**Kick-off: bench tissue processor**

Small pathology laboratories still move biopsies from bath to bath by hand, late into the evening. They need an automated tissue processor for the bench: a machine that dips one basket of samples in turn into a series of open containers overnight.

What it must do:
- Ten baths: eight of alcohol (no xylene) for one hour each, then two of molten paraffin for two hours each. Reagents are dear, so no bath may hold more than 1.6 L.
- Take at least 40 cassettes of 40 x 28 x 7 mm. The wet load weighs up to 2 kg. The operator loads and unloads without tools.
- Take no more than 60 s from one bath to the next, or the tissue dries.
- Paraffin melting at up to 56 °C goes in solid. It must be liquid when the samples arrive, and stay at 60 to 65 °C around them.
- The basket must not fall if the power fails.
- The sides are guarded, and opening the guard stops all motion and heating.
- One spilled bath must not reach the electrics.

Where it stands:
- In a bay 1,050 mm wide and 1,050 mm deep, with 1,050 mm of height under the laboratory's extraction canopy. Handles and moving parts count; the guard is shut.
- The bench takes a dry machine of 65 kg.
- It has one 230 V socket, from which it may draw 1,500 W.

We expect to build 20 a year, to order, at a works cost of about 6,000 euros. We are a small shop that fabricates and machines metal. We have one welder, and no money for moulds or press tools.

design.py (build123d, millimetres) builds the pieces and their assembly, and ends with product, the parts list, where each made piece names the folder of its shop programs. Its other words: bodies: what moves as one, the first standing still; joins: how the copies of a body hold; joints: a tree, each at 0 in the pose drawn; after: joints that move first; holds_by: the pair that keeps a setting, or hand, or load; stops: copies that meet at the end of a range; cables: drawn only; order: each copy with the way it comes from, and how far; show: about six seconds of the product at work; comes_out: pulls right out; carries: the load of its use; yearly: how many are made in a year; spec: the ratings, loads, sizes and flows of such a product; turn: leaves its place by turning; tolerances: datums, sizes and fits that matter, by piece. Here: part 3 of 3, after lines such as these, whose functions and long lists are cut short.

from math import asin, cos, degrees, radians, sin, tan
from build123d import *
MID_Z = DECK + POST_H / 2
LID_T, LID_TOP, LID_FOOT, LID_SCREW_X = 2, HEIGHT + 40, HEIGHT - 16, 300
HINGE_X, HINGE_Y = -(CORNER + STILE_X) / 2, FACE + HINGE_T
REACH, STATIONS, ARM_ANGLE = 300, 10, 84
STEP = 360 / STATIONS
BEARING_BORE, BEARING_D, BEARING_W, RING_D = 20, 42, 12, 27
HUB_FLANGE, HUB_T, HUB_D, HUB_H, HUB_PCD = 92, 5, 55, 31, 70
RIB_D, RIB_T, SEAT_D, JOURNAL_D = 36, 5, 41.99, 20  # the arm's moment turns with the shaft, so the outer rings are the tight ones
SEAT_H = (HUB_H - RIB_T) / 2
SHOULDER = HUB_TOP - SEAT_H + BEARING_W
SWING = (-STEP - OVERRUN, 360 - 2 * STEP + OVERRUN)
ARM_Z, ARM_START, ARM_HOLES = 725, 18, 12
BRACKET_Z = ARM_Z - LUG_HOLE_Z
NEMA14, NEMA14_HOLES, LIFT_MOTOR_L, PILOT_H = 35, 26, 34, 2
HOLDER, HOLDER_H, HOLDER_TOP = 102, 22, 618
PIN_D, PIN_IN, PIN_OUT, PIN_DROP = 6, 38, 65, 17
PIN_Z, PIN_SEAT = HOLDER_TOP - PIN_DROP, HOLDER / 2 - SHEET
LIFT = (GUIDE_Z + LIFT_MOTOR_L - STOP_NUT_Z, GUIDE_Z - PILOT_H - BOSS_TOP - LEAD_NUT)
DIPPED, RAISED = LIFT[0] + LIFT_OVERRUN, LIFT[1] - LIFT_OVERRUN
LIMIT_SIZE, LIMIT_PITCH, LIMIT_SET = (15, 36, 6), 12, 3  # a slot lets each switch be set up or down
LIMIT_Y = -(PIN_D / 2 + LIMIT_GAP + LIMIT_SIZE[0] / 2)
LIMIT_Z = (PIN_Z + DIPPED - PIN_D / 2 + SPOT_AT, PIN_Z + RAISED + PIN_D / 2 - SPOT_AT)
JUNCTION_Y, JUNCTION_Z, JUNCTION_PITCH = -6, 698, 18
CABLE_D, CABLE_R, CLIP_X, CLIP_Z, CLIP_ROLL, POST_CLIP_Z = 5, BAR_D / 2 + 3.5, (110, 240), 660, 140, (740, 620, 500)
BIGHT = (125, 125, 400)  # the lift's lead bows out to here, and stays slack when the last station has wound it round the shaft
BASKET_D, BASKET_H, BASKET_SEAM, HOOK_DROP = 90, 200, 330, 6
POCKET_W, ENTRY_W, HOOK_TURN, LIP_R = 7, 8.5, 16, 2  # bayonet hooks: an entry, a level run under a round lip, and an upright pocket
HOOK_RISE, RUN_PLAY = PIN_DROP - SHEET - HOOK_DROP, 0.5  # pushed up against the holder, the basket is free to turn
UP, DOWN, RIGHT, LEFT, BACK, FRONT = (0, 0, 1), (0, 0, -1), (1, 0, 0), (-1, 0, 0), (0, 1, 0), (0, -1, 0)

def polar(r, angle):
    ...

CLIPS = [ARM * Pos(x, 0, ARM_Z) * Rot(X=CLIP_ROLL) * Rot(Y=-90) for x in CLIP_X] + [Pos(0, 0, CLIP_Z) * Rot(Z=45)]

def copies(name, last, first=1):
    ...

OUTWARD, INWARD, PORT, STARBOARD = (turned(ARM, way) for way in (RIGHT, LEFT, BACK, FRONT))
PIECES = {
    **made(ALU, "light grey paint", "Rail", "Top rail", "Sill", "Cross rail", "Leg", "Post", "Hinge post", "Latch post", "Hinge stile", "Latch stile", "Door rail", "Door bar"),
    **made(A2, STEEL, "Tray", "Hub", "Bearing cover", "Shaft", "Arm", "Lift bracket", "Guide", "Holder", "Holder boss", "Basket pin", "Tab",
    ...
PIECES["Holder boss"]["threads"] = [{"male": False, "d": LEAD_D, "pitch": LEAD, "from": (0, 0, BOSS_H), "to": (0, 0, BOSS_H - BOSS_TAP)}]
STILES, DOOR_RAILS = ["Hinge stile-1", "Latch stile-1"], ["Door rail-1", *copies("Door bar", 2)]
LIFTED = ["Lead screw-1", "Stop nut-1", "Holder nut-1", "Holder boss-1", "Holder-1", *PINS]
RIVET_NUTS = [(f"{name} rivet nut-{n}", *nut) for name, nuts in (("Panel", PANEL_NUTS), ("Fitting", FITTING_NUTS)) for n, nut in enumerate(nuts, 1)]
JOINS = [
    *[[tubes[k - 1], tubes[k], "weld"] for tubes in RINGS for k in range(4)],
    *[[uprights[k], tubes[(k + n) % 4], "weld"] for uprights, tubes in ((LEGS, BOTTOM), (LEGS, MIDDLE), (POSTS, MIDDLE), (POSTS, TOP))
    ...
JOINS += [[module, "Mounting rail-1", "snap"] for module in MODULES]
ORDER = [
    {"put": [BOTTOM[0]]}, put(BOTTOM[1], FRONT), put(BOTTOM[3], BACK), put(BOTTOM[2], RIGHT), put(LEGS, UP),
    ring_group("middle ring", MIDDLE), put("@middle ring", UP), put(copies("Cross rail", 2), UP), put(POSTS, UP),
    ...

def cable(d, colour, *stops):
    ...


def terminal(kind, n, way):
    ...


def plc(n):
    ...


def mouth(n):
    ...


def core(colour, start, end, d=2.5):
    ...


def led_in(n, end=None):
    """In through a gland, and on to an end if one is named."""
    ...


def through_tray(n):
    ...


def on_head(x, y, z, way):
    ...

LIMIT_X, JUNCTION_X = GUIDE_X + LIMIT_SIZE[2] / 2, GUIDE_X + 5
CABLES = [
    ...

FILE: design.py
    # Lift: motor and limit switches meet in the junction, whose lead hangs slack beside the shaft
    cable(4, "black", on_head(0, -NEMA14 / 2, ARM_Z, FRONT), on_head(JUNCTION_X / 2, -32, BRACKET_Z, RIGHT), on_head(JUNCTION_X, -20, JUNCTION_Z + 5, BACK)),
    cable(4, "black", on_head(LIMIT_X, LIMIT_Y, LIMIT_Z[0] + LIMIT_SIZE[1] / 2, UP), on_head(JUNCTION_X, LIMIT_Y, JUNCTION_Z - 9, UP)),

    cable(4, "black", on_head(LIMIT_X, -LIMIT_Y, LIMIT_Z[1] - LIMIT_SIZE[1] / 2, DOWN), on_head(LIMIT_X + 10, -LIMIT_Y, LIMIT_Z[1] - 35, RIGHT),
          on_head(LIMIT_X + 20, -2 * LIMIT_Y, LIMIT_Z[1], UP), on_head(JUNCTION_X, 8, JUNCTION_Z, FRONT)),
    cable(CABLE_D, "black", on_head(JUNCTION_X, -20, JUNCTION_Z - 3, FRONT), on_head(JUNCTION_X / 2, -32, JUNCTION_Z + 5, LEFT),
          *[("arm", (at * Pos(CABLE_R, 0)).position, way) for at, way in zip((CLIPS[1], CLIPS[0], CLIPS[2]), (INWARD, INWARD, DOWN))],
          ("frame", BIGHT, DOWN), *through_tray(0),
          ("frame", (0, 130, 90), (-0.9, 0.2, -0.4)), *led_in(0, terminal("driver", 1, 6))),
    core("grey", mouth(0), plc(0), 4),
]

product = {
    "name": "Rotary-arm tissue processor", "yearly": 20, "pieces": PIECES, "joins": JOINS, "order": ORDER, "cables": CABLES,
    "bodies": {
        "frame": ["Tray-1"],
        "arm": ["Shaft-1", "Shaft seal-1", "Circlip-1", "Stop finger-1", "Finger screw-1", "Coupling-1", "Swing motor shaft-1", "Arm-1", "Lift bracket-1", "Lift motor-1", "Guide-1", "Junction-1",
                *[copy for name, count in {"Bearing inner ring": 2, "Coupling screw": 2, "Clamp half": 2, "Clamp screw": 6, "Clamp nut": 6, "Cable clip": 3, "Bracket screw": 2,
                                           "Lift motor screw": 4, "Guide screw": 2, "Guide nut": 2, "Limit switch": 2, "Limit switch screw": 6}.items()
                  for copy in copies(name, count)]],
        "holder": LIFTED,
        "basket": ["Basket wall-1", "Basket floor-1"],
        "door": [*STILES, *DOOR_RAILS, "Door panel-1", "Handle-1", "Strike-1", "Door magnet-1", *[nut for nut, tube, _ in RIVET_NUTS if tube in STILES + DOOR_RAILS],
                 *[copy for name, count in {"Door washer": 9, "Door screw": 9, "Door leaf": 2, "Door leaf screw": 4, "Handle screw": 2,
                                            "Strike screw": 2, "Door magnet screw": 2}.items() for copy in copies(name, count)]]},
    "joints": [
        # The controller permits a swing only at the upper limit switch; no catch does
        {"name": "swing", "type": "hinge", "on": "frame", "moves": "arm", "at": (0, 0, SHOULDER), "axis": UP, "range": SWING,
         "after": {"lift": RAISED}, "holds_by": ["Swing motor-1", "Swing motor shaft-1"]},
        {"name": "lift", "type": "slide", "on": "arm", "moves": "holder", "at": (*polar(REACH, ARM_ANGLE), ARM_Z), "axis": UP, "range": LIFT,
         "holds_by": ["Lift motor-1", "Lead screw-1"]},
        # By hand the basket is pushed up out of the pockets, turned, and let down through the entries
        {"name": "bayonet", "type": "turn-slide", "on": "holder", "moves": "basket", "at": (*polar(REACH, ARM_ANGLE), PIN_Z), "axis": DOWN,
         "range": {"slide": (-HOOK_RISE, HOLDER_H - PIN_DROP + HOOK_DROP), "turn": (0, HOOK_TURN)},
         "after": {"lift": RAISED, "bayonet.slide": -HOOK_RISE, "bayonet.turn": HOOK_TURN}, "comes_out": True, "holds_by": ["Basket wall-1", "Basket pin-1"]},
        # The door swings freely, and its magnetic catch holds it shut
        {"name": "door", "type": "hinge", "on": "frame", "moves": "door", "at": (HINGE_X, HINGE_Y, MID_Z), "axis": UP, "range": (0, 180), "holds_by": "hand"}],
    "stops": [*[{"joint": "swing", "at": end, "between": ["Stop finger-1", "Stop pin-1"]} for end in SWING],
              *[{"joint": "lift", "at": end, "between": [stop, "Lift motor-1"]} for end, stop in zip(LIFT, ("Stop nut-1", "Holder nut-1"))],
              {"joint": "bayonet.slide", "at": -HOOK_RISE, "between": ["Basket wall-1", "Holder-1"]},
              {"joint": "door", "at": 0, "between": ["Strike-1", "Magnetic catch-1"]},
              {"joint": "door", "at": 180, "between": ["Door leaf-1", "Post leaf-1"]}],
    "carries": [{"on": ["Basket floor-1"], "newtons": 25}],

    "tolerances": {  # the bearings' seats 42 +0/-0.02, their journal 20 j6
        "Hub": {"features": [{"at": (SEAT_D / 2, 0, z), "size": (-0.01, 0.01), "ra": 0.8} for z in (-SEAT_H / 2, SEAT_H / 2 - HUB_H)]},
        "Shaft": {"features": [{"at": (JOURNAL_D / 2, 0, -BEARING_W), "size": (-0.004, 0.009), "ra": 0.8}]}},
    # The wax is held at 60 to 65 C, and the plates at 90 C at most; their thermostats open at 120, only after a fault
    "spec": {"size": (880, None, LID_TOP), "volts": 230, "watts": 1300, "ip": 20, "hot": {"Heater-1": 120, "Heater-2": 120, "Heater relay-1": 50, "Heater relay-2": 50},
             "loads": [{"on": "Basket floor-1", "newtons": 25}, {"joint": "swing", "newton_metres": 0.5}],
             "work": [{"drive": "lift", "by": "motor", "out": "lift", "travel": LIFT[1] - LIFT[0], "newtons": 25, "rated": 222}]},
    "show": [{"move": move, "seconds": seconds} for move, seconds in (
        ({"lift": DIPPED}, 1), ({"lift": RAISED}, 1.5), ({"swing": STEP}, 2.5), ({"lift": DIPPED}, 1.5))],
}
